**Kick-off: robot vacuum and mop**

Our customer, a consumer brand, wants a laser-guided robot that vacuums, wipes and lights the floor with UV-C in one run. Its buyers have mixed hard floors and short-pile carpet, pets, and low furniture. We mould plastics and assemble under contract, and will build 50,000 a year.

**Size and mass**
- Turns on the spot inside a 400 mm circle, flexible bristles aside.
- Drives under furniture with 110 mm of clearance.
- At most 3.5 kg without water.

**Cleaning**
- 3,000 Pa of suction at a closed inlet; exhaust through a HEPA 13 filter.
- Holds at least 300 ml of dust, and carries 0.3 kg of water.
- Sweeps at least 30 mm beyond its body towards corners.

**Driving**
- At least 0.25 m/s, and over 15 mm door sills.
- One run of 90 minutes a day, at 40 W on average.
- Notices furniture at a push below 5 N, head-on or on the front flanks.
- Never drives down a stair.

**Safety**
- UV-C goes out when the robot is lifted.
- The laser is class 1 to IEC 60825-1.

**Use**
- The owner empties it, refills it and clears hair from the main brush without tools.

**Must fit the brand's range**
- Battery pack: 14.4 V, 5,200 mAh, 135 x 37 x 37 mm.
- Dock: 19 V, 1.5 A, on two sprung contacts 88 mm apart, which touch the underside 114 mm ahead of the robot's centre.

**Our limits**
- No mould with more than three slides.
- Assembly is by hand, with screwdrivers and small bench machines.

**Design reasoning**

**What fits in the circle**

The 400 mm circle settles the outline. A square nose reaches better into corners, but with a half width of 173 mm its corners lie 245 mm from the centre and sweep 490 mm. So the body is round, with the wheels on its middle axis. The bumper's buffer is outermost, 176.5 mm from the centre. With 2.5 mm of sideways play the robot sweeps about 356 mm.

Side brushes do the corners. Each turns 144 mm from the centre and sweeps a radius of 70 mm, so its tips reach 214 mm, about 38 mm past the buffer.

The battery lies across the front, with the main board over it. The roller is just behind the axle line, and dust and water fill the rear. The laser has to look over everything, so it sits in a central turret 100 mm high, above a top panel at 82 mm.

I consider separate dust and water containers. A second 1.6 mm wall and 1 mm of clearance, over 240 mm of width and 50 mm of depth, cost 31 ml. The tank holds an estimated 308 ml and can't spare that. One container therefore slides out to the rear. A thumb latch holds it, and two fingers pull it by a recess.

**Keeping the wheels on the floor**

The bottom cover is 9.3 mm above the floor. A 15 mm sill under it lifts the belly 5.7 mm, and rigid wheels behind the sill could hang clear. Each wheel therefore sits on an arm that is also its gear case. It pivots 69 mm ahead of the axle and drops 26 mm. A spring pulls a 35 mm horn with about 16.7 N, which gives 16.7 x 35/69 = 8.5 N at the tyre. I estimate that the lighter wheel carries 11 N, so under light drive both arms rest on their upper stops and the ride height is fixed.

With water the robot weighs 33 N. At a friction of 0.6 the wheels slip at 20 N together, or 10 N x 0.035 m = 0.35 N m each. A brushed 385 motor through 58.6:1 gives 0.33 N m rated and 0.6 at its current limit, so the tyres slip before the motor stalls. At 490 degrees a second the speed is 0.30 m/s.

The last mesh carries most: 0.6 N m on an 18.4 mm pitch radius is 33 N. Over 5.8 mm of face at module 0.8, with a form factor of 0.3, that makes 23 MPa. Acetal yields near 65 MPa, but the pinion makes some 10 million turns a year, so fatigue of both gears has to be worked out and tested. The stepped steel axle runs in two sintered bushes. The arm is PC-ABS, as it carries wheel, motor and gears.

**Roller, brushes and air**

A roller fixed to the chassis would either miss hard floor or dig into carpet. Mine hangs in a deck that pivots 50 mm ahead of it and moves 1.7 mm down and 4.4 mm up. A silicone bellows joins the moving deck to a fixed frame, whose foam gasket seals on the container, because a sliding joint would collect hair and leak.

The roller drive uses the same motor size, pinion and first gear as the wheels, at 7.6:1. Its rated 0.045 N m gives 2.3 N at the 19.2 mm blade radius, and the driver allows 0.12 N m. The driven end runs in a sealed ball bearing, the other on a steel pin in a bush. The lower guard unlatches by hand and frees the roller.

Flat motors turn the side brushes through 49:1. Their 0.05 N m is 0.7 N at the tips, and the driver limits it to 0.15 N m.

Air passes the dust box, mesh, foam and pleated element, then a duct to the blower left of the bay. The 52 mm wheel at 26,000 rpm has a tip speed of 71 m/s. With a pressure coefficient of 0.55 that is 0.55 x 1.2 x 71² = 3,300 Pa. The element has 55 pleats, 11.2 mm deep and 34 mm high, or 0.04 m² of medium.

**Water that stays in when parked**

A wick or a plain drip hole would go on wetting the floor on the dock. A small pump feeds the mop plate instead, through a check valve that opens at 3 kPa. The full tank's head is about 0.6 kPa, so it can't siphon out. The tank lid is welded on, while pump and valve stay reachable under a screwed cover.

**Sensing**

At 330 rpm the laser head makes 29,700 turns in a run, nearly 11 million a year. Slip rings would wear, so power crosses through a rotary transformer and data as light down the hollow axis. A belt at 5.2:1 puts the motor beside the head.

The bumper floats on the chassis flange. Two pegs in windows limit its stroke to 4 mm, and ramps turn a flank knock into a stroke. Its two springs push with 3.3 N together at the 1.2 mm where the optical switches trip.

Four cliff sensors look down. The front pair is 132 mm ahead of the axle, and I put the centre of mass 13 mm ahead. The caster rolls only 6 mm behind that pair and may drop over an edge. The belly then lands on the edge, and nearly 120 mm, or 0.4 s, are left before the centre of mass passes it. The UV-C supply is gated in hardware by both lift switches and both outer cliff sensors.

**Making 50,000**

At this volume nearly every shaped plastic piece is injection moulded, mostly with 2 mm walls and 0.6 to 1 degree of draft. Most housings are ABS. The container is PC, so that its contents show. In the wheel and roller drives the gears alternate between acetal and nylon, because like plastics wear each other. In each side drive two equal acetal gears mesh, and their wear is to be tested. Axles, spindles and the caster stem are cold headed; gaskets are die-cut foam. The top shell needs two slides, and deck and container three each, which is our limit.

The long silver trims shrink differently from their seats. With 0.15 % of scatter, the front trim's farthest peg, 284 mm round the rim, strays 0.43 mm. One peg sits in a round hole and places the trim. The others have slots with 0.65 mm of room each way.

**Assembly and service**

Wheel modules, deck, scanner and container are built aside. This is work for hands, screwdrivers and small bench presses, except for the tank lid's weld: whether a small bench welder spans its 240 mm has to be settled. The chassis then takes the caster from below, and deck, wheel modules, side drives, duct, blower and boards from above. Leads run over the modules to keyed plugs, and neighbouring plugs either differ or share their supply pins. The container slides in, and the top shell follows with the scanner under it, then the bumper with its lower strip, the battery and the bottom cover. The top panel, the roller with its guard and the side brushes come last. Loops in the leads let shell and cover be laid aside before unplugging.

**Check against the brief**

- **Size and mass:** met, at 356 of 400 mm swept, 100 of 110 mm high and 3.1 of 3.5 kg.
- **Suction:** to be tested. The blower is rated at 3,300 Pa, but the seals between it and the inlet may leak.
- **Filter:** the element is rated HEPA 13; leakage past its gasket is to be tested.
- **Dust:** met. The space before the filter is 38 x 171 x 48 mm, or 312 ml, and the corner beside it adds about 40; the need is 300.
- **Water:** to be tested. The estimate of 308 ml is only 8 ml above the target, so I will measure it on the first mouldings.
- **Corner reach:** met, 38 mm against 30.
- **Speed:** met, 0.30 m/s against 0.25.
- **Run time:** 75 Wh at 40 W lasts 112 minutes. A pack worn to 80 % gives just the 90 needed, and is then due for replacement. The 40 W is to be tested, since all motors at rated load would draw more.
- **Sills:** to be tested. The chassis nose slopes up to 18.5 mm, but the roller guard hangs 4.3 mm below the bottom cover, its rib 7.1 mm, and the side brush hubs and the mop plate more than 5 mm; any of these may catch. The crossing has to be drawn step by step, and what catches needs a ramp in front.
- **Bumper:** missed for furniture edges 83 to 100 mm up, which meet the turret; otherwise to be tested. Head-on it takes 3.3 N plus friction; on the flanks the ramps add to that friction.
- **Stairs:** to be tested, also on dark floors. No sensor looks down at the rear, so the robot may back up only over floor that it has just crossed.
- **UV-C:** missed. The lift switches trip only near the end of the wheels' drop, so the cliff sensors must cover a small lift. They can't when someone lifts the tail: at the end of that drop it is 62 mm up, but the outer pair only 9 mm, and a 15 mm sill under the caster already raises them 10 mm. The lift switches must trip early in the drop. They can't just move forward: the finger on the horn travels 35 x sin 22° = 13 mm, and a switch's lever gives only 2 mm. So the arm must hold each switch down and let it go as it drops, with the lead moved to the normally open contact, or pass it with a cam; the switch's place and its trip point have to be worked out and tested. The UV-C will then also blink off at sills. Drive lowers the arms too, as their pivots are 33 mm up: above (11 - 8.5) x 69/33 = 5.2 N a wheel the UV-C goes out, so whether it stays lit on carpet is to be tested.
- **Laser:** met by the module's class 1 rating.
- **Tool-free care:** met for container and main roller. Side brushes and battery need a screwdriver.
- **Pack and dock:** met. The pack's well is 138 x 40 x 39 mm, with foam below. The charging pads, 88 mm apart and 114 mm ahead of the centre, have flats of about 16 x 16 mm, which allow for docking error.

Some weak spots remain. The turret stands 17 mm above the trim and has no touch switch, so a low valance can catch it; its guard needs a switch that trips below 5 N. With a full tank the centre of mass moves about 1 mm behind the axle; the caster goes light and the mop carries the tail. If it steers badly in tests, weight must move forward. The main switch is under the belly, and there is no separate stop button. Someone with hair caught in the roller would have to turn the running robot over, so at a press on either end of the top key the controller must stop every drive and put out the UV-C; that software is still to be written and tested. The life of the brushed motors is to be tested.

Two points are open. The model below doesn't have them, and they hold up the release:
- lift switches that trip early
- a touch switch for the turret

design.py (build123d, millimetres) builds the pieces and their assembly, and ends with product, the parts list, where each made piece names the folder of its shop programs. Its other words: bodies: what moves as one, the first standing still; joins: how the copies of a body hold; joints: a tree, each at 0 in the pose drawn; stops: copies that meet at the end of a range; couples: gears, screws, belts and cables; followers: pushed along until they touch; rolls: how it runs on the floor; springs: their two ends; cables: drawn only; order: each copy with the way it comes from, and how far; show: about six seconds of the product at work; along: threaded on before the wire is fixed; bends: pressed aside as the other moves; limbs: a latch, tab or flap that bends as part of its piece; yearly: how many are made in a year; spec: the ratings, loads, sizes and flows of such a product; drives: what moves each axis; tools: tool points with their payload. Part 1 of 4:

FILE: design.py
"""Round laser-guided vacuum and mop robot. It drives toward +x; its left side is +y."""

from functools import cache
from math import acos, asin, atan2, copysign, cos, degrees, dist, hypot, radians, sin, tan

from build123d import *


# ---- Mouldings and screws
WALL, DRAFT, TALL_DRAFT = 2, 1, 0.6  # tall walls take the smaller draft
BOSS, PILOT, CLEAR = 6.2, 2.3, 3.2  # for 2.9 thread-forming screws
SMALL_BOSS, SMALL_PILOT, SMALL_CLEAR = 5, 1.7, 2.4  # for 2.2 ones
PCB = 1.6

# ---- Outside
HEIGHT, TOP, DECK, RIM = 100, 82, 80, 79.7  # turret, top panel, the shell under it, the ring round it
CEILING = DECK - 2.5
WAIST, FOOT = 69, 23  # the side wall runs between these heights
WAIST_R, FOOT_R, PANEL_R, SHELL_FRONT_R = 172, 173.5, 154.5, 151
TRIM_R, TRIM_CREST, TRIM_WALL, PEG_R, PEG = 160, 83.3, 1.5, 164.4, 3
SEAT_R, SIDE_WALL = WAIST_R - TRIM_WALL - 0.2, 2.5
REAR_PEGS = [100, 126, 153, 180, -153, -126, -100]
REAR_DATUM, FRONT_DATUM, PEG_SLOT_L, PEG_SLOT_W = 180, 15, 4.2, 3.2  # the peg that places each trim, and the slots of its others
SHELL_END, BUMPER_END, BUMPER_X, BUMPER_TRAVEL, BUMPER_SWAY, LIP_R = -13, -5, 1, 4, 2.5, 155.8
GROOVES, GROOVE_FROM, GROOVE_TO = [58 - 6 * k for k in range(5)], 97, 131
VENT_X, VENT_H, SOUND_HOLES = (-88, -59), 3, [(-47 + 5.5 * k, z) for k in range(4) for z in GROOVES[2:4]]
WINDOW_ANGLE, WINDOW_Z, WINDOW_T = 54, (37.5, 67.5), 1.4
EYE_ANGLE, EYE_Z, EYE_W, EYE_H, EYE_DEPTH = -76.3, 53, 20, 27, 1.5
STRIP_Z, STRIP_SEAT, STRIP_TOP, STRIP_R, BUFFER_TOP, BUFFER_T = 22.5, 23.4, 26.1, 160.5, 35, 2.2
BUMPER_BOSSES, BUMPER_RIBS = [15, 55, 84, -15, -55, -84], [7, 59, 87.5, -7, -59, -87.5]
GUIDE_PEG, GUIDE_D, GUIDE_RAMP = (0, 162.8), 4, 3  # the ramp: how far a full sway pushes that side back
KEY_X, KEY_L, KEY_W, KEY_STEMS, KEY_BOARD_Z = 105.5, 51, 18.6, 16.5, 70
KEY_PEGS, KEY_ROOT = [(KEY_X + s * KEY_STEMS, 21) for s in (1, -1)], 17.5
KEY_SCREWS = [(KEY_X, 20), (KEY_X, -20)]
TURRET_R, TURRET_SKIRT, OPENING_R, DISC_R, DISC_T, HEAD_R, HEAD_SEAM = 37, 91, 40.2, 33.2, 0.61, 32.5, 82
BAY_REAR_Y = 123  # half the width of the container's outer wall

# ---- Chassis
BELLY, FLOOR, FLANGE, FLANGE_TOP = 11.5, 14, 26.3, 28.3
BELLY_R, TUB_R, FLANGE_R, FLANGE_FRONT_R, FRONT_WALL_TOP = 150, 156, 170.5, 168, 46
FLOOR_RIBS, RIB_TOP = [((-47, 90), (-47, 137)), ((90, 86), (95, 69)), ((97, 60), (121, 60)), ((128, 27), (123, 19)), ((-114, 116), (-50, 146))], 25
TOWERS, TOWER_TOP = [(x, s * y) for x, y in ((130, 31), (88, 90), (-49.5, 86), (-24, 161)) for s in (1, -1)], 66
COVER_SCREWS = [(x, s * y) for x, y in ((31, 79), (72, 81), (105, 16)) for s in (1, -1)]
BATTERY_X, BATTERY_L, BATTERY_W, WELL_TOP = 75, 135, 37, 52.5
BOARD_Z, BOARD_SCREWS = 60, [(60, 52), (60, -52), (90, 62), (90, -62), (90, 8)]
RIM_BOARDS, RIM_BOARD_R, RIM_BOARD_Z = [0, 46, -46], 146, 47
DIVIDER_R, DIVIDER_TOP, DIVIDER_SLOT = (150, 163.5), 60, 2
CLIFFS, CLIFF_R, CLIFF_L, CLIFF_W = [22, 54, -22, -54], 142, 16, 8
CLIFF_EAR = (-8, 0, 6)  # its screw, from the sensor's seat
PAD_AT, PAD_L, PAD_W, PAD_T, PAD_TAB, PAD_TAB_H = (114, 44), 16, 18, 0.38, 4, 5.5
UV_X, UV_L, UV_Z, UV_SCREW = 44, 84, 15.5, 49
BUMP_SWITCH, BUMP_BEAM_X, BUMP_TRIP, BUMP_SPRING = (141.5, 56), 150, 1.2, (146, 30, 31.4)
BUMP_SWITCH_PIN = (7.5, 6.2)  # from its screw
BUMP_SPRING_L = 22
SWITCH_HOLES, SWITCH_PAD = (-3.25, 3.25), 2
WALL_SENSOR_POST, WALL_SENSOR_PIN, WALL_SENSOR_Z = (27, -155.5), (43.5, -152.3), 44
SPEAKER_R, SPEAKER_ANGLE, SPEAKER_Z, MAIN_SWITCH_AT = 166, 107, FLANGE_TOP + 14, (14, -95.5)
CASTER_X, CASTER_TRAIL, CASTER_R, CASTER_W, CASTER_ROOF, CASTER_BOSS = 132, 6, 10, 14, 34, 43

# ---- Gears: (module, teeth, profile shift)
PINION, WHEEL_44 = (0.5, 12, 0.3), (0.5, 44, -0.3)
PINION_06, WHEEL_50, IDLER, SOCKET_GEAR = (0.6, 12, 0.3), (0.6, 50, -0.3), (0.6, 34, -0.3), (0.6, 25, 0.3)
PINION_08, WHEEL_46 = (0.8, 12, 0.3), (0.8, 46, -0.3)
BACKLASH, GEAR_PIN, GEAR_BORE = 0.16, 2, 2.1  # backlash as a share of the module
PIN_Z, PIN_L, SIDE_PIN_L = 0.8, 16, 14  # the gears' pins stand in blind holes of case and cover
CASE_DEPTH, CASE_R, SIDE_DEPTH = 13.5, 12.3, 15.3
SHAFT, BUSH_OD, GEAR_SEAT, JOURNAL, JOURNAL_BUSH = 5, 9, 4.5, 4, 8

# ---- Wheel modules
WHEEL_R, WHEEL_W, TRACK, RIM_R, TREADS = 35, 18, 234, 30, 20
ARM_Y, ARM_PIVOT, ARM_DROP, HORN_L, HORN_W, PIVOT_PIN = 127, (69, 33), 22, 35, 7, 4
ARM_SCREWS = [(-23.8, 0), (33, 14), (43, -19.5)]  # from the axle
HOOD_X, HOOD_Y, HOOD_ROOF, HOOD_CROWN = (-41, 76.5), (102, 147.4), 61, 74
HOOD_EARS, CABLE_FORK = [(-46, 139), (-46, 114), (81.5, 100)], (-35, 107)
SPRING_POST, SPRING_Y, LIFT_SWITCH = -33, 135, (48, 119.5)

# ---- Roller deck
ROLLER_X, ROLLER_Z, ROLLER_R, ROLLER_L, CORE_D, TWIST = -12, 20, 20, 155, 20, 120
BRISTLE_BITE = 0.8  # the bristles just touch as drawn; the deck's weight bends them by this much, until it rides on the blades
DECK_PIVOT, DECK_DROP, DECK_FLOAT, DECK_ARM_Y, DECK_END, DECK_RIM, CHAMBER_R = (38, 22), 2, 5, 62, 83, 7, 21.5
DECK_STOP_Y = 70
DECK_DRIVE_ANGLE, DECK_LUGS = 50, [(26, 16.2), (26, -16.2)]
THROAT_W, THROAT_Z, THROAT_H, LATCH_Y, LEDGE_Z = 62, 35.5, 17, 45, 19
BELLOWS_L, FOLDS, FOLD_DEPTH, FRAME_W, FRAME_TOP = 16.6, 3, 4.5, 86, 56
STUB, STUB_L, HUB_D, HUB_BEARING, HUB_TAIL, CAP_R = 7, 7, 12, (18, 4), 7, 12  # the hub runs in a 6701 bearing
CAP_SPAN, CAP_Y, CAP_Z = 7.5, DECK_ARM_Y + 5, DECK_PIVOT[1] + 4
DECK_REAR, DECK_FRONT = ROLLER_X - CHAMBER_R - WALL, ROLLER_X + CHAMBER_R + WALL

# ---- Side brushes
BRUSH_AT, BRUSH_R, BRUSH_Z, BRUSH_ANGLES, SQUARE = (114, 88), 70, 3.5, (30, 14), 3.5
DISH_R, DISH_DEPTH = 24, 0.8
SIDE_LUGS = [(11, 17.5), (11, -17.5), (62, 0)]  # from the spindle, along the gear train

# ---- Scanner
BASE_Z, BEARING_Z, BELT_Z, BELT_D, SCAN_MOTOR_Y, PULLEY_R = 64, 67.5, 70.5, 1.5, -47, 6.3
SCAN_SCREWS, SCAN_EAR_Z = [(x, y) for x in (-31.5, 31.5) for y in (-31.5, 31.5)], 69
BELT_SEAT = HEAD_R - 0.5
CODE_R, CODE_Z, CODE_TEETH = 24, (71.5, 76.5), 15
SCAN_BOARD_Z, SCAN_BOARD_SCREWS, COIL_LEAD_Y = 56, [(-14, -14), (14, 14)], 5.5
LENS_ANGLE, LENS_Z, MODULE_SCREWS, HEAD_SCREWS = 130, 86.8, [(-21, 9), (-21, -9)], [(0, 20.7), (0, -20.7)]

# ---- Container, blower and mop
BIN_FRONT, BIN_CHORD, BIN_Y, BIN_FLOOR, BIN_TOP, BIN_R, BIN_WALL = -57, -117, 72.5, 14.3, 66, 173, 1.6
BOX_Y, PLENUM_DEPTH = (-100.5, BIN_Y - WALL), (3, 10)  # inside the dust box; behind the filter, at its far and its near end
LID_HINGE, LID_SKIRT_Z, LID_TAB_W, FILL_AT, WELD_H = (BIN_CHORD + 3, 64.4), 60, 30, (-143, 50), 0.4
FILTER_X, FILTER_Y, FILTER_L, FILTER_H, FILTER_T, FILTER_RIM, PLEAT = -97.4, 10.4, 118, 42, 15.9, 4.4, 2
PUMP_AT, DRIP_AT, PUMP_SCREW, CONTACT_Y, CONTACT_Z = (-86, -111.5), (-106, -114.5), (-70, -116.8), -111.5, 58
NIPPLE, PUMP_TOP, TUBE_D, TUBE_Z, VALVE_L, STRAINER_AT = 2.6, 47.3, 3.6, 61, 18, (-127, -88)
BIN_LATCH_X, BIN_LATCH_Z, BIN_LATCH_W, BIN_LATCH_TRAVEL, GRIP_Z = -154, 48, 30, 3, (26, 38)
MOP_PEGS, MOP_FRONT, MOP_R, MOP_Z, CLOTH_T = [(x, s * y) for x, y in ((-124.5, 36), (-148, 32)) for s in (1, -1)], -58, 164, 3.8, 4
MOP_CORNER, MOP_NOTCH, TAPE_SEAT = 34, (-150, 40), 0.6
GROMMET_H, GROMMET_HOLE, GROMMET_GROOVE, WATER_OUTLET = 4.8, 6.4, 1.6, (-96, 60)
BLOWER_AT, BLOWER_Z, BLOWER_R, IMPELLER_R, BLOWER_EARS = (-82, 106), 49.9, 30, 26, [-10, 90, 232]
DUCT_Y, DUCT_W, DUCT_H, DUCT_Z, DUCT_MOUTH, DUCT_TOP, DUCT_LAND = 103, 33, 14, 39, BIN_CHORD + 2.9, 47.9, 3.4
GASKET_T = 4.5  # soft foam, squeezed by about 30 %

ADD, CUT, KEEP = Mode.ADD, Mode.SUBTRACT, Mode.INTERSECT
ALONG_X, ALONG_Y = Plane.YZ, Plane.XZ  # sketches in (y, z) and in (x, z); the second one's depth is -y


# ---- Sketches and features that the pieces share
def polar(r, angle, about=(0, 0)):
    return about[0] + r * cos(radians(angle)), about[1] + r * sin(radians(angle))


def pair(x, y):
    return [(x, y), (x, -y)]


def around(r, angles, x=0):
    return [Location((*polar(r, a, (x, 0)), 0), a) for a in angles]


def outline(*corners):
    """A polygon; a corner (x, y, r) is rounded."""
    with BuildSketch() as sketch:
        Polygon(*[c[:2] for c in corners], align=None)
        for x, y, r in (c for c in corners if len(c) == 3):
            fillet(sketch.vertices().sort_by_distance((x, y, 0))[0], r)
    return sketch.sketch


def rect(x0, x1, y0, y1, r=0):
    return outline(*[(x, y, r) if r else (x, y) for x, y in ((x0, y0), (x1, y0), (x1, y1), (x0, y1))])


def disc(r, at=(0, 0)):
    with BuildSketch() as sketch:
        with Locations(at):
            Circle(r)
    return sketch.sketch


def flatted(d):
    """The section of a motor's shaft, with its flat toward +x."""
    with BuildSketch() as sketch:
        Circle(d / 2)
        add(rect(-d, d / 2 - 0.3, -d, d), mode=KEEP)
    return sketch.sketch


def wrap_line(*circles):
    """The line of a belt round circles (x, y, r) that are listed anticlockwise."""
    runs = list(zip(circles, circles[1:] + circles[:1]))
    outward = [degrees(atan2(b[1] - a[1], b[0] - a[0]) - acos((a[2] - b[2]) / dist(a[:2], b[:2]))) for a, b in runs]
    with BuildLine() as line:
        for k, (a, b) in enumerate(runs):
            Line(polar(a[2], outward[k], a), polar(b[2], outward[k], b))
            CenterArc(a[:2], a[2], outward[k - 1], (outward[k] - outward[k - 1]) % 360)
    return line.wire()


def wrap(*circles, grow=0):
    return Face(wrap_line(*[(x, y, r + grow) for x, y, r in circles]))


def both(sketch):
    """A sketch and its mirror image in the robot's middle plane."""
    return Compound([*sketch.faces(), *sketch.mirror(Plane.XZ).faces()])


def pad(sketch, wide, narrow, mode=ADD, draft=DRAFT, on=Plane.XY):
    """Extrudes a sketch from the level where it is widest to where the draft has narrowed it."""
    faces = [f if f.normal_at().Z > 0 else -f for f in sketch.faces()]
    solids = extrude(faces, abs(narrow - wide), taper=draft, mode=Mode.PRIVATE).solids()
    add([on.offset(wide) * (s if narrow > wide else s.mirror(Plane.XY)) for s in solids], mode=mode)


def peg(places, d, wide, narrow, mode=ADD, draft=DRAFT, on=Plane.XY):
    """Round bosses or holes of diameter d at the level wide."""
    with Locations(*[on.location * Pos(*p) for p in places]):
        pad(disc(d / 2), wide, narrow, mode, draft)


def turn(*profile, mode=ADD, between=None, x=0):
    """Revolves a profile of (r, z) about an upright axis at x, all round or between two angles."""
    start, end = between or (45, 405)
    solid = revolve(Plane.XZ * outline(*profile), Axis.Z, end - start, mode=Mode.PRIVATE)
    add(Pos(x, 0) * solid.rotate(Axis.Z, start), mode=mode)


def ring(r0, r1, z0, z1, mode=ADD, **more):
    turn((r0, z0), (r1, z0), (r1, z1), (r0, z1), mode=mode, **more)


def pilot(places, mouth, floor, d=PILOT):
    """Holes for thread-forming screws, with a lead-in."""
    way = copysign(0.3, floor - mouth)
    with Locations(*places):
        turn((0, mouth), (d / 2 + 0.35, mouth), (d / 2 + 0.05, mouth + way), (d / 2 + 0.05 - abs(floor - mouth) / 110, floor), (0, floor), mode=CUT)


def switch_pads(at, foot):
    """Two bosses that a microswitch is screwed to, on a wall whose top is at foot."""
    places = [(x, y + dy) for x, y in at for dy in SWITCH_HOLES]
    peg(places, 4.2, foot, foot + SWITCH_PAD)
    pilot(places, foot + SWITCH_PAD, foot - WALL, 1.35)


def seat(d, mouth, floor):
    """A press seat on the axis: it leads in with draft, and grips on its last 3 mm."""
    grip = floor + copysign(2.9, mouth - floor)
    turn((0, mouth), (d / 2 + 0.08, mouth), (d / 2 - 0.03, grip), (d / 2 - 0.03, floor), (0, floor), mode=CUT)


def wall_r(z):
    """The side wall's outer radius at a height."""
    return WAIST_R + (FOOT_R - WAIST_R) * (WAIST - z) / (WAIST - FOOT)


def wall_band(z0, z1, inner, outer):
    """A profile that follows the side wall, between two offsets from its face."""
    return (wall_r(z0) + inner, z0), (wall_r(z0) + outer, z0), (wall_r(z1) + outer, z1), (wall_r(z1) + inner, z1)


def shoulder(inner_r, foot):
    """The profile that shell and bumper share: top ring, the shoulder under the trim, and the side wall."""
    return [(inner_r, RIM), (SEAT_R - 3, RIM), (SEAT_R - 0.1, RIM - 3.6), (SEAT_R, WAIST - 0.1), (WAIST_R, WAIST - 0.1), (wall_r(foot), foot), *lining(foot), (inner_r, CEILING)]


def lining(foot):
    """The inner face of that profile, from its foot to the ceiling."""
    return [(wall_r(foot) - SIDE_WALL, foot), (wall_r(WAIST - 2) - SIDE_WALL, WAIST - 2), (SEAT_R - 1.65, WAIST - 0.6), (SEAT_R - 1.8, RIM - 4.2), (SEAT_R - 3.6, CEILING)]


def key_shape(grow):
    reach = (KEY_L - KEY_W) / 2
    return wrap((KEY_X - reach, 0, KEY_W / 2), (KEY_X + reach, 0, KEY_W / 2), grow=grow)


def eye_shape(grow):
    w, h = EYE_W / 2 + grow, EYE_H / 2 + grow
    return rect(-w, w, -h, h, 9.5 + grow)


EYE_PLANE = Plane((BUMPER_X, 0, 0), x_dir=(*polar(1, EYE_ANGLE + 90), 0), z_dir=(*polar(1, EYE_ANGLE), 0))
EYE_FACE = Plane(EYE_PLANE.from_local_coords((0, EYE_Z, wall_r(EYE_Z))), EYE_PLANE.x_dir, EYE_PLANE.z_dir + (0, 0, wall_r(0) - wall_r(1)))


# ---- Top shell, trim and key
def make_top_panel():
    with BuildPart() as panel:  # its pattern and lettering are printed on the back
        pad(disc(PANEL_R), DECK, TOP, draft=0)
        pad(disc(OPENING_R + 0.1), DECK, TOP, CUT, 0)
        pad(key_shape(0.5), DECK, TOP, CUT, 0)
    return panel.part


def shell_front(mode):
    pad(rect(SHELL_END - 0.5, 200, -200, 200), DECK, FOOT - 1, mode, TALL_DRAFT)


def trim_ends(x0, x1, mode):
    """Room in the shoulder for the walls that close the trim's ends."""
    pad(both(rect(x0, x1, TRIM_R + 0.3, 200)), DECK, WAIST - 0.1, mode, TALL_DRAFT)


def peg_seats(angles, datum, floor, x=0):
    """One round hole places a trim. Its other pegs stand in slots along the rim, which take up the scatter of the shrinkage."""
    reach, r = (PEG_SLOT_L - PEG_SLOT_W) / 2, PEG_SLOT_W / 2
    peg([polar(PEG_R, datum, (x, 0))], PEG, RIM, floor, CUT, 0)
    with Locations(*around(PEG_R, [a for a in angles if a != datum], x)):
        pad(wrap((0, -reach, r), (0, reach, r)), RIM, floor, CUT, 0.5)


def bay_mouth(mode):
    pad(rect(-200, -100, -BAY_REAR_Y - 1, BAY_REAR_Y + 1), FOOT - 1, WAIST, mode, TALL_DRAFT)


def louvres(mode):
    """The left wall's vents, at the blower's outlet, and the holes before the speaker."""
    pad(Compound([rect(*VENT_X, z - VENT_H / 2, z + VENT_H / 2, 1) for z in GROOVES]), -175, -138, mode, 0, ALONG_Y)
    peg(SOUND_HOLES, 2.2, -175, -158, mode, 0, ALONG_Y)


def make_top_shell():
    with BuildPart() as shell:
        turn(*shoulder(OPENING_R, FOOT))
        with BuildPart(mode=Mode.PRIVATE) as ends:  # the walls turn inward at the bumper gaps
            pad(both(rect(SHELL_END - 3.2, SHELL_END + 3, TRIM_R - 3, FOOT_R)), CEILING, FLANGE_TOP, draft=TALL_DRAFT)
            turn((0, FOOT), (FOOT_R - 1, FOOT), (WAIST_R - 1, WAIST - 1), (WAIST_R - 2.6, WAIST - 0.5), (WAIST_R - 2.6, RIM - 4), (WAIST_R - 5, CEILING), (0, CEILING), mode=KEEP)
        add(ends.part)
        shell_front(CUT)
        trim_ends(SHELL_END - 1.9, 0, CUT)
        ring(OPENING_R, SHELL_FRONT_R, CEILING, DECK)
        turn((SHELL_FRONT_R - 1.6, CEILING), (SHELL_FRONT_R, CEILING), (SHELL_FRONT_R - 0.2, 63), (SHELL_FRONT_R - 1.4, 63), between=(-55, 55))  # skirt behind the bumper
        with BuildPart(mode=Mode.PRIVATE) as screens:  # they close the view through the bumper gaps
            turn((SHELL_FRONT_R - 2.2, CEILING), (SHELL_FRONT_R, CEILING), (SHELL_FRONT_R - 0.45, FLANGE_TOP), (SHELL_FRONT_R - 1.75, FLANGE_TOP))
            pad(rect(SHELL_END - 7, BUMPER_END + 12, -200, 200), CEILING, FLANGE_TOP, KEEP)
        add(screens.part)
        bay_mouth(CUT)
        for z in GROOVES:
            r = wall_r(z)
            for span in ((GROOVE_FROM, GROOVE_TO), (-GROOVE_TO, -GROOVE_FROM)):
                turn((r + 0.5, z - 1.8), (r + 0.5, z + 1.8), (r - 0.7, z + 0.9), (r - 0.7, z - 0.9), mode=CUT, between=span)
        louvres(CUT)
        pad(key_shape(0.5), DECK, CEILING, CUT, 0)
        for places, foot in ((TOWERS, TOWER_TOP), (SCAN_SCREWS, SCAN_EAR_Z + WALL), (KEY_SCREWS, KEY_BOARD_Z + PCB)):
            peg(places, BOSS, CEILING, foot)
            pilot(places, foot, CEILING + 1.1)
        peg(KEY_PEGS, 2.5, CEILING, CEILING - 2.5, draft=0)
        peg([(0, SCAN_MOTOR_Y)], 3, CEILING, BELT_Z + 2.1)  # it keeps the scanner's pulley on its shaft
        peg_seats(REAR_PEGS, REAR_DATUM, CEILING)
        with Locations(*around(0, [120, -120, 150, -150, 180])):  # stiffening ribs
            pad(rect(54, 134, -0.6, 0.6), CEILING, CEILING - 2.5)
        pad(rect(BIN_LATCH_X - 3.7, BIN_LATCH_X - 1.9, -10, 10), CEILING, WAIST)  # the container's catch and its gussets
        pad(Compound([rect(BIN_LATCH_X - 8, BIN_LATCH_X - 3, y - 0.7, y + 0.7) for y in (-8.5, -4, 4, 8.5)]), CEILING, WAIST + 1)
        stop = ROLLER_Z + CHAMBER_R + WALL + (DECK_PIVOT[0] - ROLLER_X) * sin(radians(DECK_FLOAT)) + 0.05
        peg(pair(ROLLER_X, DECK_STOP_Y), 7, CEILING, stop, draft=0.5)  # the deck's upper stops, right over the roller
        peg(pair(ROLLER_X, DECK_STOP_Y), 4, stop, CEILING, CUT, 0.5)
        peg(pair(DECK_REAR - BELLOWS_L - 1, THROAT_W / 2), 3, CEILING, FRAME_TOP + 0.3, draft=0.5)  # they keep the throat frame down
    return shell.part


TRIM_INSIDE = [(WAIST_R - TRIM_WALL, WAIST), (SEAT_R, TRIM_CREST - TRIM_WALL, 6.5 - TRIM_WALL), (TRIM_R + 2.5, TRIM_CREST - TRIM_WALL, 4 - TRIM_WALL), (TRIM_R + TRIM_WALL + 0.1, RIM)]


def trim(x, x0, x1, pegs):
    """The silver bead on the rim, about an axis at x, for the half of the robot between x0 and x1."""
    with BuildPart() as bead:
        turn((TRIM_R, RIM), (TRIM_R + 1.5, TRIM_CREST, 4), (WAIST_R - 0.2, TRIM_CREST, 6.5), (WAIST_R, WAIST), TRIM_INSIDE[0], TRIM_INSIDE[-1], x=x)
        pad(rect(x0, x1, -200, 200), WAIST - 1, TRIM_CREST + 1, KEEP)
        with BuildPart(mode=Mode.PRIVATE) as hollow:
            turn(*TRIM_INSIDE, (TRIM_R, WAIST), x=x)
            pad(rect(x0 + 1.2, x1 - 1.2, -200, 200), WAIST - 1, TRIM_CREST + 1, KEEP)
        add(hollow.part, mode=CUT)
        peg([polar(PEG_R, a, (x, 0)) for a in pegs], PEG - 0.1, TRIM_CREST - TRIM_WALL + 0.2, CEILING - 0.5, draft=0.5)
    return bead.part


def make_rear_trim():
    return trim(0, -200, SHELL_END - 0.4, REAR_PEGS)


def make_front_trim():
    return trim(BUMPER_X, BUMPER_END + 0.4, 200, BUMPER_BOSSES)


def make_key():
    foot, face = CEILING - 1.1, TOP + 0.5
    with BuildPart() as key:
        pad(key_shape(0.1), foot, face)
        chamfer(key.faces().sort_by(Axis.Z)[-1].edges(), 0.8)
        pad(key_shape(-1.4), foot, face - 1.6, CUT)
        peg([(KEY_X + s * KEY_STEMS, 0) for s in (1, -1)], 2.6, face - 1.6, KEY_BOARD_Z + PCB + 4.7)  # stems over the two switches
        for x, y in KEY_PEGS:  # a flexure arm for each end
            pad(rect(x - 1.5, x + 1.5, KEY_W / 2 - 0.6, y), foot, CEILING, draft=0)
        peg(KEY_PEGS, 5.6, foot, CEILING, draft=0)
        peg(KEY_PEGS, 5.6, foot, KEY_BOARD_Z + PCB + 0.05)  # the key board holds these sleeves up
        peg(KEY_PEGS, 2.65, CEILING - 2.5, CEILING, CUT, 0)
        peg(KEY_PEGS, 3, KEY_BOARD_Z, CEILING - 2.5, CUT)
    return key.part


# ---- Bumper
def make_bumper():
    with BuildPart() as bumper:
        turn(*shoulder(LIP_R, STRIP_TOP), between=(-100, 100), x=BUMPER_X)
        pad(rect(BUMPER_END, 200, -200, 200), STRIP_TOP - 1, DECK, KEEP, TALL_DRAFT)
        trim_ends(SHELL_END, BUMPER_END + 1.9, CUT)
        bosses = [polar(PEG_R, a, (BUMPER_X, 0)) for a in BUMPER_BOSSES]
        with BuildPart(mode=Mode.PRIVATE) as ribs:
            with Locations(*around(0, BUMPER_BOSSES, BUMPER_X)):
                pad(rect(PEG_R + 2, 175, -1, 1), CEILING, FLANGE_TOP + 1, draft=0.5)
            with Locations(*around(0, BUMPER_RIBS, BUMPER_X)):  # they ride on the chassis flange
                pad(rect(STRIP_R, 175, -1, 1), CEILING, FLANGE_TOP + 0.05, draft=0.5)
            pad(both(rect(BUMP_BEAM_X + BUMP_TRIP - 0.4, 175, BUMP_SWITCH[1] - 1, BUMP_SWITCH[1] + 1)), CEILING, FLANGE_TOP + 1, draft=0.5)  # they break the switches' beams
            x, y = BUMP_SPRING[0] + BUMP_SPRING_L - 0.4, BUMP_SPRING[1]
            pad(both(rect(x, 175, y - 4.6, y + 4.6)), CEILING, STRIP_TOP + 1, draft=0.5)  # spring seats, with lips that take the springs along in a sway
            for dy in (-3.8, 3.8):
                pad(both(rect(x - 2, x + 1, y + dy - 0.9, y + dy + 0.9)), CEILING, FLANGE_TOP + 1, draft=0.5)
            turn((0, STRIP_TOP), (FOOT_R - 2, STRIP_TOP), (WAIST_R - 2, WAIST - 1), (WAIST_R - 2.6, WAIST - 0.5), (WAIST_R - 2.6, RIM - 4), (WAIST_R - 5, CEILING), (0, CEILING), mode=KEEP, x=BUMPER_X)
        add(ribs.part)
        peg(bosses, BOSS + 0.6, CEILING, STRIP_TOP, draft=0.5)
        pilot(bosses, STRIP_TOP, STRIP_TOP + 21)
        peg_seats(BUMPER_BOSSES, FRONT_DATUM, CEILING - 1, BUMPER_X)  # they are cored on down the bosses
        peg(bosses, PEG, CEILING - 1, STRIP_TOP + 22.5, CUT, 0.5)
        turn(*wall_band(*WINDOW_Z, -WINDOW_T, 1), mode=CUT, between=(-WINDOW_ANGLE, WINDOW_ANGLE), x=BUMPER_X)
        for a, half in zip(RIM_BOARDS, (14, 9, 9)):  # openings for the infrared sensors
            y = polar(WAIST_R, a)[1]
            pad(rect(y - half, y + half, RIM_BOARD_Z - 3, RIM_BOARD_Z + 13, 3), 180, 100, CUT, 0, ALONG_X)
        pad(eye_shape(1.5), 0.5, -EYE_DEPTH, CUT, 35, EYE_FACE)
        pad(eye_shape(-2), -EYE_DEPTH, -4, CUT, 20, EYE_FACE)
    return bumper.part


def make_front_window():
    with BuildPart() as window:
        turn(*wall_band(WINDOW_Z[0] + 0.2, WINDOW_Z[1] - 0.2, -WINDOW_T, 0), between=(0.1 - WINDOW_ANGLE, WINDOW_ANGLE - 0.1), x=BUMPER_X)
        fillet([e for e in window.edges() if e.length < 2], 2.5)
    return window.part


def make_side_window():
    with BuildPart() as window:  # it passes infrared light
        pad(eye_shape(0), 0, 0.5, draft=0)
    return window.part


def make_buffer():
    with BuildPart() as buffer:
        low, high = (wall_r(STRIP_TOP), STRIP_TOP), (wall_r(BUFFER_TOP), BUFFER_TOP)
        turn(low, (low[0] + BUFFER_T - 0.1, STRIP_TOP, 0.8), (high[0] + BUFFER_T, BUFFER_TOP - 1.2, 0.8), (high[0] + 0.6, BUFFER_TOP), high, between=(-90, 90), x=BUMPER_X)
    return buffer.part


def make_bumper_strip():
    with BuildPart() as strip:
        turn((STRIP_R, STRIP_TOP), (FOOT_R, STRIP_TOP), (FOOT_R - 0.2, STRIP_Z, 0.8), (FOOT_R - 2, STRIP_Z), (FOOT_R - 2.2, STRIP_SEAT), (STRIP_R, STRIP_SEAT), between=(-100, 100), x=BUMPER_X)
        pad(rect(BUMPER_END, 200, -200, 200), STRIP_TOP + 1, STRIP_Z - 1, KEEP)
        peg(pair(*GUIDE_PEG), GUIDE_D, STRIP_TOP, FLANGE_TOP + 0.5, draft=0)  # they lie in the chassis' windows
        peg([polar(PEG_R, a, (BUMPER_X, 0)) for a in BUMPER_BOSSES], CLEAR, STRIP_TOP, STRIP_Z, CUT, 0)
    return strip.part


# ---- Laser scanner and its guard
TURRET_MOUTH = (TURRET_R + 0.6, TOP - 2.5)  # the narrowest place in the collar


def belt_way(mode):
    pad(rect(-21, 21, -OPENING_R - 3, -28), SCAN_EAR_Z, BELT_Z + 3.5, mode)


def make_turret_guard():
    recess, mouth = HEIGHT - DISC_T, TURRET_MOUTH[0]
    with BuildPart() as guard:
        turn((0, recess), (DISC_R + 0.2, recess), (DISC_R + 0.2, HEIGHT), (TURRET_R - 0.2, HEIGHT, 2.4), (TURRET_R, TURRET_SKIRT), (TURRET_R - 1.8, TURRET_SKIRT), (TURRET_R - 2, recess - 1.8, 1), (0, recess - 1.8))
        turn((mouth + 0.2, SCAN_EAR_Z), (OPENING_R - 0.1, SCAN_EAR_Z), (OPENING_R - 0.25, TOP + 0.2), (OPENING_R - 1, TOP + 0.2), TURRET_MOUTH)
        with BuildPart(mode=Mode.PRIVATE) as post:
            turn((HEAD_R + 0.8, recess - 1), (TURRET_R - 1, recess - 1), (TURRET_R, TURRET_SKIRT), TURRET_MOUTH, (mouth + 1, CEILING - 2), (HEAD_R + 1.1, CEILING - 2), between=(-10, 10))
            pad(rect(30, 40, -1.9, 1.9), recess, CEILING - 3, KEEP, 0.5)
        with PolarLocations(0, 3):
            add(post.part)
        belt_way(CUT)
        r = hypot(*SCAN_SCREWS[0])
        with PolarLocations(0, 4, 45):  # ears
            pad(outline((mouth + 1, -4), (r + 4, -4, 3.9), (r + 4, 4, 3.9), (mouth + 1, 4)), SCAN_EAR_Z, SCAN_EAR_Z + WALL, draft=0)
        peg(SCAN_SCREWS, CLEAR, SCAN_EAR_Z, SCAN_EAR_Z + WALL, CUT, 0)
    return guard.part


def make_turret_disc():
    with BuildPart() as plate:
        pad(disc(DISC_R), 0, DISC_T, draft=0)
    return plate.part


def make_scanner_base():
    top = BASE_Z + WALL
    with BuildPart() as base:
        pad(wrap((0, SCAN_MOTOR_Y, 14), *[(x, y, 5) for x, y in (SCAN_SCREWS[k] for k in (2, 3, 1, 0))]), BASE_Z, top, draft=0)
        peg(SCAN_SCREWS, BOSS + 0.6, top, SCAN_EAR_Z)
        turn((8, BASE_Z), (11.5, BASE_Z), (11.5, BEARING_Z), (9.96, BEARING_Z), (9.9, BEARING_Z + 6.5), (9.6, BEARING_Z + 7), (8.15, BEARING_Z + 7))  # seat of the 6804's inner ring
        peg([(0, 0)], 6, BASE_Z, top, CUT, 0)
        peg(SCAN_SCREWS, CLEAR, SCAN_EAR_Z, BASE_Z, CUT)
        peg([(0, SCAN_MOTOR_Y)], 6.1, BASE_Z, top, CUT, 0)
        peg([(0, SCAN_MOTOR_Y + s * 8.5) for s in (1, -1)], 2.2, BASE_Z, top, CUT, 0)
        pad(rect(CODE_R - 3.05, CODE_R + 3.05, -1.55, 1.55), BASE_Z, top, CUT, 0)  # the angle gate's foot
        peg(pair(0, COIL_LEAD_Y), 1.5, BASE_Z, top, CUT, 0)  # the coil's leads
        peg(SCAN_BOARD_SCREWS, SMALL_BOSS, BASE_Z, SCAN_BOARD_Z + PCB)
        pilot(SCAN_BOARD_SCREWS, SCAN_BOARD_Z + PCB, BASE_Z + 0.6, SMALL_PILOT)
    return base.part


def on_head(places):
    return [polar(hypot(x, y), LENS_ANGLE + degrees(atan2(y, x))) for x, y in places]


def make_scanner_rotor():
    foot, face = BELT_Z - 2.3, HEAD_SEAM - 0.3
    with BuildPart() as rotor:
        turn((5, face - WALL), (14.4, face - WALL), (14.5, BEARING_Z + 7), (16.04, BEARING_Z + 7), (16.11, BEARING_Z + 0.5), (16.4, BEARING_Z), (17.8, BEARING_Z), (18, face - WALL),
             (HEAD_R - 2.3, face - WALL), (HEAD_R - 2.1, foot), (HEAD_R + 0.1, foot), (HEAD_R + 0.2, BELT_Z - 1), (BELT_SEAT, BELT_Z - 0.4), (BELT_SEAT, BELT_Z + 0.4), (HEAD_R + 0.2, BELT_Z + 1),
             (HEAD_R, face), (HEAD_R - 1.75, face), (HEAD_R - 1.75, face + 2.5), (HEAD_R - 2.9, face + 2.5), (HEAD_R - 3, face), (5, face))
        with Locations(Rot(0, 0, LENS_ANGLE)):  # the rim is open under the lenses
            pad(rect(20, 40, -16, 16), face + 3, face, CUT)
        low, high = CODE_Z  # the toothed ring that gives the head's angle
        turn((CODE_R - 0.7, face - WALL), (CODE_R + 0.7, face - WALL), (CODE_R + 0.55, low), (CODE_R - 0.55, low))
        with PolarLocations(0, CODE_TEETH):
            pad(rect(CODE_R - 2, CODE_R + 2, -2.5, 2.5), low, high, CUT)
        pad(rect(CODE_R - 2, CODE_R + 2, 0, 5), low, high, CUT)  # one narrow tooth is the index
        peg(on_head(MODULE_SCREWS), SMALL_BOSS, face - WALL, high)
        pilot(on_head(MODULE_SCREWS), face, high, SMALL_PILOT)
        peg(on_head(HEAD_SCREWS), SMALL_CLEAR, face, face - WALL, CUT, 0)
    return rotor.part


def lens_window(mode):  # for laser and camera
    with Locations(Rot(0, 0, LENS_ANGLE)):
        pad(rect(20, 40, -15, 15), HEAD_SEAM, LENS_Z + 4.5, mode)


def make_scanner_cap():
    top = HEIGHT - 4
    with BuildPart() as cap:
        turn((HEAD_R, HEAD_SEAM + 0.3), (HEAD_R - 0.25, top, 2), (0, top), (0, top - 1.6), (HEAD_R - 1.8, top - 1.6, 0.8), (HEAD_R - 1.6, HEAD_SEAM + 2.5), (HEAD_R - 1.6, HEAD_SEAM + 0.3))
        lens_window(CUT)
        peg(on_head(HEAD_SCREWS), SMALL_BOSS, top - 1.6, HEAD_SEAM - 0.3, draft=0.5)
        pilot(on_head(HEAD_SCREWS), HEAD_SEAM - 0.3, top - 1.6, SMALL_PILOT)
    return cap.part


def make_scanner_pulley():
    r = PULLEY_R - BELT_D / 2
    with BuildPart() as pulley:
        turn((0, -2), (r + 1.3, -2), (r + 1.3, -1.1), (r, -0.4), (r, 0.4), (r + 1.3, 1.1), (r + 1.3, 2), (r - 1.4, 2), (r - 1.6, -0.5), (2.4, -0.5), (2.3, 0.9), (0, 0.9))
        pad(flatted(1.96), -2, 2, CUT, 0)
    return pulley.part


UNDERSIDE = [(BELLY_R, BELLY), (TUB_R - 0.1, 18.5), (TUB_R, FLANGE)]  # its slope rides up an 18 mm step


def bay_shape(grow):
    """The container's plan at its rim: dust box and pump in front, the tank behind the chord; the blower takes the front left corner."""
    x, chord, left, right = BIN_FRONT + grow, BIN_CHORD + grow, BIN_Y + grow, -BAY_REAR_Y - grow
    return outline((x, right, 3 + grow), (x, left, 3 + grow), (chord, left), (chord, 180), (-200, 180), (-200, right))


def cored_posts(places, top):
    """Screw posts that stand on the floor and are cored out from below."""
    peg(places, BOSS + (top - BELLY) / 50, BELLY + 1, top, draft=TALL_DRAFT)
    if top - BELLY > 14:
        peg(places, 3.6, BELLY - 1, top - 11.5, CUT, TALL_DRAFT)
    pilot(places, top, max(top - 10, FLOOR - 0.5))


def battery_well(mode):
    pad(rect(BATTERY_X - 20, BATTERY_X + 20, -BATTERY_L / 2 - 1.5, BATTERY_L / 2 + 1.5, 3), BELLY, WELL_TOP - WALL, mode)

def make_chassis():
    px, pz = DECK_PIVOT
    with BuildPart() as chassis:
        turn((0, BELLY), *UNDERSIDE, (FLANGE_R, FLANGE), (FLANGE_R, FLANGE_TOP), (TUB_R - 1.9, FLANGE_TOP), (TUB_R - 2.05, 19.3), (BELLY_R - 0.6, FLOOR), (0, FLOOR))
        ring(FLANGE_FRONT_R, 180, FLANGE, FLANGE_TOP, CUT, between=(-93.2, 93.2), x=-BUMPER_TRAVEL)  # room for the bumper's stroke and sway
        for a0, a1 in ((13, 16.5), (25.5, 28), (43.5, 58), (-16.5, -13), (-28, -25.5), (-58, -43.5)):  # front wall, open at springs, switches and side drives
            with BuildPart(mode=Mode.PRIVATE) as segment:
                turn((TUB_R - 1.9, FLANGE_TOP), (TUB_R, FLANGE_TOP), (TUB_R - 0.25, FRONT_WALL_TOP), (TUB_R - 1.65, FRONT_WALL_TOP), between=(a0, a1))
                pad(outline((0, 0), polar(170, a0), polar(170, a1)), FLANGE_TOP, FRONT_WALL_TOP, KEEP)
            add(segment.part)

        # the bay, the wells of wheels, battery and caster, and the towers for the top shell
        x, chord, y, right, end = BIN_FRONT + 2.6, BIN_CHORD + 2.7, BIN_Y + 2.7, -BAY_REAR_Y - 2.7, BIN_CHORD + 4
        pad(outline((x, right, 5), (x, y, 5), (chord, y), (chord, BAY_REAR_Y - 1), (-121, BAY_REAR_Y - 1), (-121, -100), (end, -100), (end, right)), BELLY + 1, BIN_TOP, draft=TALL_DRAFT)
        face, y = DECK_REAR - BELLOWS_L - 0.2, FRAME_W / 2 + 0.1  # guides of the throat frame
        pad(both(outline((x - 1, y), (face, y), (face, y - 3.5), (face + 2.2, y - 3.5), (face + 2.2, y + 2.2), (x - 1, y + 2.2))), BELLY + 1, FRAME_TOP - 4, draft=TALL_DRAFT)
        well = HOOD_X[0], 66.5, *HOOD_Y
        pad(both(outline((well[0], well[2], 4), (well[1], well[2], 4), (well[1], 130), (46, well[3]), (well[0], well[3], 4))), BELLY + 1, FLANGE_TOP)
        pad(rect(BATTERY_X - 22, BATTERY_X + 22, -BATTERY_L / 2 - 3.5, BATTERY_L / 2 + 3.5, 5), BELLY + 1, WELL_TOP)
        peg([(CASTER_X, 0)], 45.2, BELLY + 1, CASTER_ROOF + WALL)
        peg(TOWERS, 11.2, BELLY + 1, TOWER_TOP, draft=TALL_DRAFT)
        x, y = TOWERS[5]
        pad(rect(BIN_FRONT + 1, x, y - 3, y + 3), BELLY + 1, TOWER_TOP, draft=TALL_DRAFT)  # this tower leans on the bay's wall
        peg(COVER_SCREWS, 13.4, BELLY + 1, 17)
        with Locations(*around(CLIFF_R, CLIFFS)):
            pad(rect(-CLIFF_W / 2 - 1.5, CLIFF_W / 2 + 1.5, -CLIFF_L / 2 - 1.5, CLIFF_L / 2 + 1.5, 1.5), BELLY + 1, FLOOR + 3)
            pad(disc(SMALL_BOSS / 2, CLIFF_EAR[:2]), FLOOR, FLOOR + CLIFF_EAR[2])
        x, y, z = BUMP_SPRING  # troughs of the bumper's springs
        pad(both(outline((x - 2.2, y - 5.2), (x + 12, y - 5.2), (x + 12, y - 3.1), (x - 0.3, y - 3.1), (x - 0.3, y + 3.1), (x + 11, y + 3.1), (x + 11, y + 5.2), (x - 2.2, y + 5.2))), BELLY + 1, z + 4, draft=TALL_DRAFT)
        pad(both(Compound([wrap((*a, 0.9), (*b, 0.9)) for a, b in FLOOR_RIBS])), BELLY + 1, RIB_TOP)
        r0, r1 = DIVIDER_R  # these walls clock the rim boards, and shade each receiver from its emitter and from the window's glare
        with Locations(*around(0, RIM_BOARDS)):
            pad(rect(RIM_BOARD_R + 2, r0 + 2, -1.25, 1.25), BELLY + 1, RIM_BOARD_Z, draft=TALL_DRAFT)
            pad(outline((r0, -1.25), (r1 - 2.2, -1.25), (r1 - 2.2, -5.3), (r1, -5.3), (r1, 5.3), (r1 - 2.2, 5.3), (r1 - 2.2, 1.25), (r0, 1.25)), BELLY + 1, DIVIDER_TOP, draft=TALL_DRAFT)
        ears = [p for x, y in HOOD_EARS for p in pair(x, y)]
        blower_posts = [polar(BLOWER_R + 4, a, BLOWER_AT) for a in BLOWER_EARS]
        x, y = blower_posts[2]
        pad(rect(x - 2, x + 2, BIN_Y + 1, y - 2), BELLY + 1, DUCT_TOP - WALL, draft=TALL_DRAFT)  # this post leans on the bay's wall
        side_posts = [(BRUSH_AT[0] + v, s * (BRUSH_AT[1] - u)) for u, v in SIDE_LUGS for s in (1, -1)]
        for places, top in ((ears + side_posts + pair(*BUMP_SWITCH), FLANGE_TOP), (blower_posts, DUCT_TOP - WALL), ([WALL_SENSOR_POST], WALL_SENSOR_Z), ([polar(RIM_BOARD_R, a) for a in RIM_BOARDS[1:]], RIM_BOARD_Z)):
            cored_posts(places, top)
        pad(rect(26.1, 27.9, -57, 57), FLOOR, RIB_TOP)
        turn((BELLY_R, 0), *UNDERSIDE, (200, FLANGE), (200, 0), mode=CUT)

        pad(bay_shape(0.5), BIN_TOP, FLOOR, CUT, TALL_DRAFT)
        pad(rect(-200, BIN_CHORD + 0.5, -180, 180), BIN_TOP, BELLY - 1, CUT, TALL_DRAFT)
        pad(outline((BIN_CHORD - 5, -90), (BIN_CHORD - 5, -BAY_REAR_Y), (-84, -BAY_REAR_Y)), FLOOR, BELLY - 1, CUT, 0)  # the drip nipple passes here
        pad(rect(BIN_FRONT - 3, BIN_FRONT + 3.5, -THROAT_W / 2 - 7.8, THROAT_W / 2 + 7.8), BIN_TOP, THROAT_Z - THROAT_H / 2 - 7.2, CUT)  # notches for throat, duct and pump contacts
        pad(rect(BIN_CHORD - 2, BIN_CHORD + 4, DUCT_Y - DUCT_W / 2 - DUCT_LAND - 1, 130), BIN_TOP, FLANGE_TOP, CUT)
        pad(rect(BIN_FRONT - 1, BIN_FRONT + 4, CONTACT_Y - 6.1, CONTACT_Y + 6.1), BIN_TOP, CONTACT_Z, CUT, 0.7)
        pad(both(outline((well[0] + 1.8, well[2] + 1.8, 2.2), (well[1] - 1.8, well[2] + 1.8, 2.2), (well[1] - 1.8, 129.2), (45.3, well[3] - 1.8), (well[0] + 1.8, well[3] - 1.8, 2.2))), FLANGE_TOP, BELLY, CUT)
        pad(both(rect(33, 64.7, well[2] - 1, well[2] + 3)), FLANGE_TOP, 18, CUT)  # the wheel motors swing down here
        pad(both(rect(38, 62, 128, 145, 2)), FLANGE_TOP, BELLY, CUT)
        pad(both(rect(56, 68, ARM_Y - 1, 138)), FLANGE_TOP, 21.5, CUT)
        battery_well(CUT)
        x, y = BATTERY_X, SOCKETS["battery"][1]  # the pack's lead lies in this slot, and two fingers reach its plug through the notch
        pad(outline((x - 8, -56, 3), (x + 8, -56, 3), (x + 8, y - 13, 3), (x + 18, y - 13), (x + 18, y + 13), (x - 8, y + 13, 3)), WELL_TOP, WELL_TOP - WALL, CUT)
        pad(rect(x + 17, x + 23, y - 13, y + 13), WELL_TOP, WELL_TOP - 12, CUT)
        peg([(CASTER_X, 0)], 41.4, BELLY, CASTER_ROOF, CUT)
        peg(TOWERS, 7.6, BELLY, TOWER_TOP - WALL, CUT, TALL_DRAFT)
        peg(TOWERS, CLEAR, TOWER_TOP - WALL, TOWER_TOP, CUT, 0)
        peg(COVER_SCREWS, 10, BELLY, 15, CUT)
        x, y = ROLLER_X, -DECK_END - 13  # opening for the roller deck, with room to draw the roller off its drive
        pad(outline((DECK_REAR - 6, -89, 2), (x - CAP_R - 2, -89), (x - CAP_R - 2, y, 2), (x + CAP_R + 2, y, 2), (x + CAP_R + 2, -89), (20, -89, 2), (20, 101, 2), (DECK_REAR - 6, 101, 2)), FLOOR, BELLY, CUT)
        pad(rect(UV_X - 8.5, UV_X + 8.5, -UV_SCREW - 6, UV_SCREW + 6, 2), FLOOR, BELLY, CUT)
        with Locations(*around(CLIFF_R, CLIFFS)):
            pad(rect(-CLIFF_W / 2 - 0.15, CLIFF_W / 2 + 0.15, -CLIFF_L / 2 - 0.15, CLIFF_L / 2 + 0.15), FLOOR + 3, FLOOR, CUT, 0)
            pilot([CLIFF_EAR[:2]], FLOOR + CLIFF_EAR[2], FLOOR + 0.5, SMALL_PILOT)
            pad(rect(-CLIFF_W / 2 + 1, CLIFF_W / 2 - 1, -CLIFF_L / 2 + 1, CLIFF_L / 2 - 1), FLOOR, BELLY, CUT, 0)

        # small seats
        peg([(CASTER_X, 0)], 9, CASTER_ROOF + WALL, CASTER_BOSS)
        peg([(CASTER_X, 0)], SHAFT + 0.35, CASTER_ROOF, CASTER_BOSS, CUT, 0.5)
        pad(both(rect(px - 6, px + CAP_SPAN, CAP_Y - 1.3, CAP_Y + 1.3)), FLOOR, CAP_Z)
        pad(both(rect(px - 2.25, px + 2.25, CAP_Y - 2, CAP_Y + 2)), CAP_Z, pz - 2.05, CUT)  # saddles of the deck's pins
        for places, foot, top in ((pair(px + CAP_SPAN, CAP_Y), FLOOR, CAP_Z), (BOARD_SCREWS, WELL_TOP, BOARD_Z), ([(RIM_BOARD_R, 0)], CASTER_ROOF + WALL, RIM_BOARD_Z)):
            peg(places, BOSS, foot, top)
            pilot(places, top, foot - 1)
        peg(COVER_SCREWS, BOSS, 17, 23.5)
        pilot(COVER_SCREWS, 15, 23.6)
        peg([(BUMP_SWITCH[0] + BUMP_SWITCH_PIN[0], y + BUMP_SWITCH_PIN[1]) for _, y in pair(*BUMP_SWITCH)], 2.1, FLANGE_TOP, FLANGE_TOP - 2.5, CUT, 0)
        peg([WALL_SENSOR_PIN], 3.6, FLANGE_TOP, WALL_SENSOR_Z)
        peg([WALL_SENSOR_PIN], 2, WALL_SENSOR_Z, WALL_SENSOR_Z + 2.5, draft=0)
        for a in BUMPER_BOSSES:  # in a knock the bumper's bosses meet the ends of these notches
            x, y = polar(PEG_R, a, (BUMPER_X, 0))
            rear, half, out = x - BUMPER_TRAVEL - 3, 3.4 + BUMPER_SWAY, copysign(1, y)
            slot = [(70, y - half)] if y > 0 else [(x + 6, y + half, 2), (x + 6, y + 3.4), (70, y + 3.4)]  # on the right it spares the wall sensor's post
            side = [(rear, y + 12 * out), (rear, y - half * out, 2), *slot, (70, y + 12 * out)]
            pad(outline((rear, y - half, 3), (180, y - half), (180, y + half), (rear, y + half, 3)) if abs(a) < 80 else outline(*side), FLANGE_TOP, FLANGE, CUT, 0)
        x, y, r = GUIDE_PEG[0], GUIDE_PEG[1] - 0.15, GUIDE_D / 2  # the windows' ends are the bumper's stops, and their ramps turn a knock on the flank into a stroke
        pad(both(wrap((x, y, r), (x, y + 10, r), (x - BUMPER_TRAVEL, y + 10, r), (x - BUMPER_TRAVEL, y - BUMPER_SWAY, r), (x - GUIDE_RAMP, y - BUMPER_SWAY, r))), FLANGE_TOP, FLANGE, CUT, 0)
        peg(pair(*BRUSH_AT), SHAFT + 1, FLOOR, BELLY, CUT, 0)
        peg(pair(*BRUSH_AT), 2 * DISH_R, BELLY, BELLY + DISH_DEPTH, CUT, 45)
        x, y = PAD_AT
        for dy in (-1, 1):
            tab = y + dy * (PAD_W - PAD_T) / 2
            pad(both(rect(x - PAD_TAB / 2 - 0.1, x + PAD_TAB / 2 + 0.1, tab - 0.6, tab + 0.6)), FLOOR, BELLY, CUT, 0)
        with Locations(*around(SPEAKER_R, [SPEAKER_ANGLE])):  # the speaker's rim slides into these posts
            pad(both(rect(-2.9, 1.8, 12.3, 15.8)), FLANGE_TOP, SPEAKER_Z + 3, draft=0.5)
            pad(rect(-1.3, 0.2, -14.2, 14.2), SPEAKER_Z + 3, FLANGE_TOP, CUT, 0.5)
        x, y = MAIN_SWITCH_AT
        pad(rect(x - 6.75, x + 6.75, y - 4.25, y + 4.25), FLOOR, BELLY, CUT, 0)
    return chassis.part


def make_bottom_cover():
    low = BELLY - 2.2
    with BuildPart() as cover:
        pad(outline((23, -88, 6), (82, -88, 8), (100, -62, 12), (100, -30), (112, -22, 4), (112, -9, 2), (108, 0), (112, 9, 2), (112, 22, 4), (100, 30), (100, 62, 12), (82, 88, 8), (23, 88, 6)), BELLY, low, draft=15)
        peg(COVER_SCREWS, 9.6, BELLY, 15)
        peg(COVER_SCREWS, 6.4, low, 13.2, CUT)
        peg(COVER_SCREWS, CLEAR, 13.2, 15, CUT, 0)
        pad(rect(UV_X - 6.1, UV_X + 6.1, -UV_L / 2 - 2.1, UV_L / 2 + 2.1), BELLY, BELLY - 1, CUT, 0)  # seat of the quartz window
        pad(rect(UV_X - 4, UV_X + 4, -UV_L / 2, UV_L / 2, 2), BELLY - 1, low, CUT, 0)
        peg(pair(UV_X, UV_SCREW), SMALL_BOSS, BELLY, UV_Z)
        pilot(pair(UV_X, UV_SCREW), UV_Z, low, SMALL_PILOT)
    return cover.part


def make_battery_pad():
    with BuildPart() as foam:
        pad(rect(-16, 16, -60, 60, 3), 0, 3, draft=0)
    return foam.part


def make_charging_pad(folded=True):
    t, half, top = PAD_T, PAD_W / 2, FLOOR - BELLY + 2 * PAD_T
    tip = half - (PAD_TAB_H - top) - 4 * t + radians(90) * 1.5 * t
    tab = [(half, top, 2 * t), (tip, top), (tip, top - t), (half - t, top - t, t)] if folded else [(half, PAD_TAB_H), (half - t, PAD_TAB_H)]
    with BuildPart() as contact:  # a plate with two tabs that pass the floor and are folded over it
        for side in (ALONG_X, ALONG_X.rotated((0, 0, 180))):
            pad(outline((0, 0), (half, 0, 2 * t), *tab, (half - t, t, t), (0, t)), -PAD_TAB / 2, PAD_TAB / 2, draft=0, on=side)
        pad(rect(-PAD_L / 2, PAD_L / 2, 1.2 - half, half - 1.2, 1.5), 0, t, draft=0)
    return contact.part


# ---- Caster
def make_caster_fork():
    top = CASTER_ROOF - 1
    with BuildPart() as fork:
        turn((0, top + 0.95), (4.5, top + 0.95), (4.5, top), (19.2, top, 2.5), (19.6, 13), (17.9, 13), (17.5, top - WALL, 1), (4.4, top - WALL), (4.25, top - 8), (0, top - 8))
        with BuildPart(mode=Mode.PRIVATE) as cheeks:  # their skids lead a step's edge under the roller
            pad(both(rect(-CASTER_TRAIL - 6, 16, CASTER_W / 2 + 0.2, CASTER_W / 2 + 3.3, 1)), top - WALL, 3, draft=TALL_DRAFT)
            pad(outline((-15, top), (-15, 8), (-9, 3), (-2, 3), (15, 13), (17, 13), (17, top)), -11, 11, KEEP, 0, ALONG_Y)
        add(cheeks.part)
        pad(both(rect(-6.7, -5.3, CASTER_W / 2 + 2, 17.3)), top - WALL, 15, draft=0.5)
        with Locations((-CASTER_TRAIL, 0, CASTER_R)):  # the pin snaps in from below, and is prised out to clear hair
            pad(disc(1.53), -9.15, 9.15, CUT, 0, ALONG_Y)
            pad(outline((-1.3, 0), (-1.3, -1.4), (-2, -8), (2, -8), (1.3, -1.4), (1.3, 0)), -9.15, 9.15, CUT, 0, ALONG_Y)
        turn((0, top - 8), (SHAFT / 2, top - 8), (SHAFT / 2 - 0.04, top - 4.5), (SHAFT / 2 - 0.04, top + 1), (0, top + 1), mode=CUT)
    return fork.part


def make_caster_roller():
    h, r = CASTER_W / 2, CASTER_R
    with BuildPart() as roller:
        half = [(1.6, h), (3.2, h), (3.4, 1), (r - 2.9, 1), (r - 2.7, h - 0.3), (r - 1.4, h - 0.3)]
        turn(*half, (r, 1.5), (r, -1.5), *[(x, -z) for x, z in half[::-1]])
    return roller.part


STEM_Z, STEM_L, STEM_GROOVE = CASTER_ROOF - 9, 21, CASTER_BOSS + 0.1


def make_caster_stem():
    r, groove = SHAFT / 2, STEM_GROOVE - STEM_Z
    with BuildPart() as stem:  # knurled where the fork sits
        turn((0, -1.6), (4, -1.6, 0.4), (4, 0), (r, 0), (r, groove), (2, groove), (2, groove + 0.75), (r, groove + 0.75), (r, STEM_L - 0.4), (r - 0.4, STEM_L), (0, STEM_L))
    return stem.part


# ---- Gears
def pitch_r(gear):
    return gear[0] * gear[1] / 2


def centres(a, b):
    return pitch_r(a) + pitch_r(b)


def teeth(module, count, shift):
    """An involute spur gear of 20 degrees, with one tooth on +x."""
    pitch, pressure = module * count / 2, radians(20)
    base, tip, root = pitch * cos(pressure), pitch + module * (0.95 + shift), pitch - module * (1.25 - shift)
    involute = lambda r: degrees(tan(acos(base / r)) - acos(base / r))
    half = lambda r: 90 / count + degrees((2 * shift * tan(pressure) - BACKLASH / 2) / count) + involute(pitch) - involute(max(r, base))
    start = max(root, base)
    flank = [start, (start + tip) / 2, tip]
    with BuildSketch() as sketch:
        with BuildLine():
            edges = []
            for a in (360 * k / count for k in range(count)):
                rise, fall = [polar(r, a - half(r)) for r in flank], [polar(r, a + half(r)) for r in flank[::-1]]
                gap = [polar(root, a + half(root)), polar(root, a + 360 / count - half(root))]
                gap = [fall[2], *gap, polar(start, a + 360 / count - half(start))] if root < base else gap
                edges += [Edge.make_three_point_arc(*rise), Edge.make_line(rise[2], fall[0]), Edge.make_three_point_arc(*fall), *map(Edge.make_line, gap, gap[1:])]
            add(edges)
        make_face()
    return sketch.sketch


def compound_gear(wheel, wheel_z, pinion, pinion_z):
    """A wheel and a pinion in one, which turns on a steel pin. The wheel is hollowed on the side away from the pinion."""
    near, far = sorted(wheel_z, key=lambda z: abs(z - sum(pinion_z) / 2))
    web = near + copysign(1.8, far - near)
    with BuildPart() as gear:
        pad(teeth(*wheel), *wheel_z, draft=0)
        pad(teeth(*pinion), *pinion_z, draft=0)
        ring(2.5, pitch_r(wheel) - 4.3 * wheel[0], web, far, CUT)
        peg([(0, 0)], GEAR_BORE, 0, 20, CUT, 0)
    return gear.part


def make_first_gear():
    return compound_gear(WHEEL_44, (4.6, 8.6), PINION_06, (8.6, 13.3))


def make_second_gear():
    return compound_gear(WHEEL_50, (9, 13.1), PINION_08, (2.5, 9))


def make_side_gear():
    return compound_gear(WHEEL_44, (6, 9), PINION, (2.5, 6))


def plain_gear(gear, z0, z1, bore, hub=0):
    with BuildPart() as wheel:
        pad(teeth(*gear), z0, z1, draft=0)
        if hub:
            ring(hub, pitch_r(gear) - 4.3 * gear[0], z0 + 1.8, z1, CUT)
        pad(bore, z0, z1, CUT, 0)
    return wheel.part


def make_motor_pinion():
    return plain_gear(PINION, 0, 4.6, flatted(2.26))


def make_side_pinion():
    return plain_gear(PINION, 0, 3.5, flatted(1.96))


def make_axle_gear():
    return plain_gear(WHEEL_46, 2.3, 8.3, disc(GEAR_SEAT / 2 - 0.02), 4.6)


def make_spindle_gear():
    return plain_gear(WHEEL_44, 2.2, 5.6, disc(SHAFT / 2 - 0.03), 4.6)
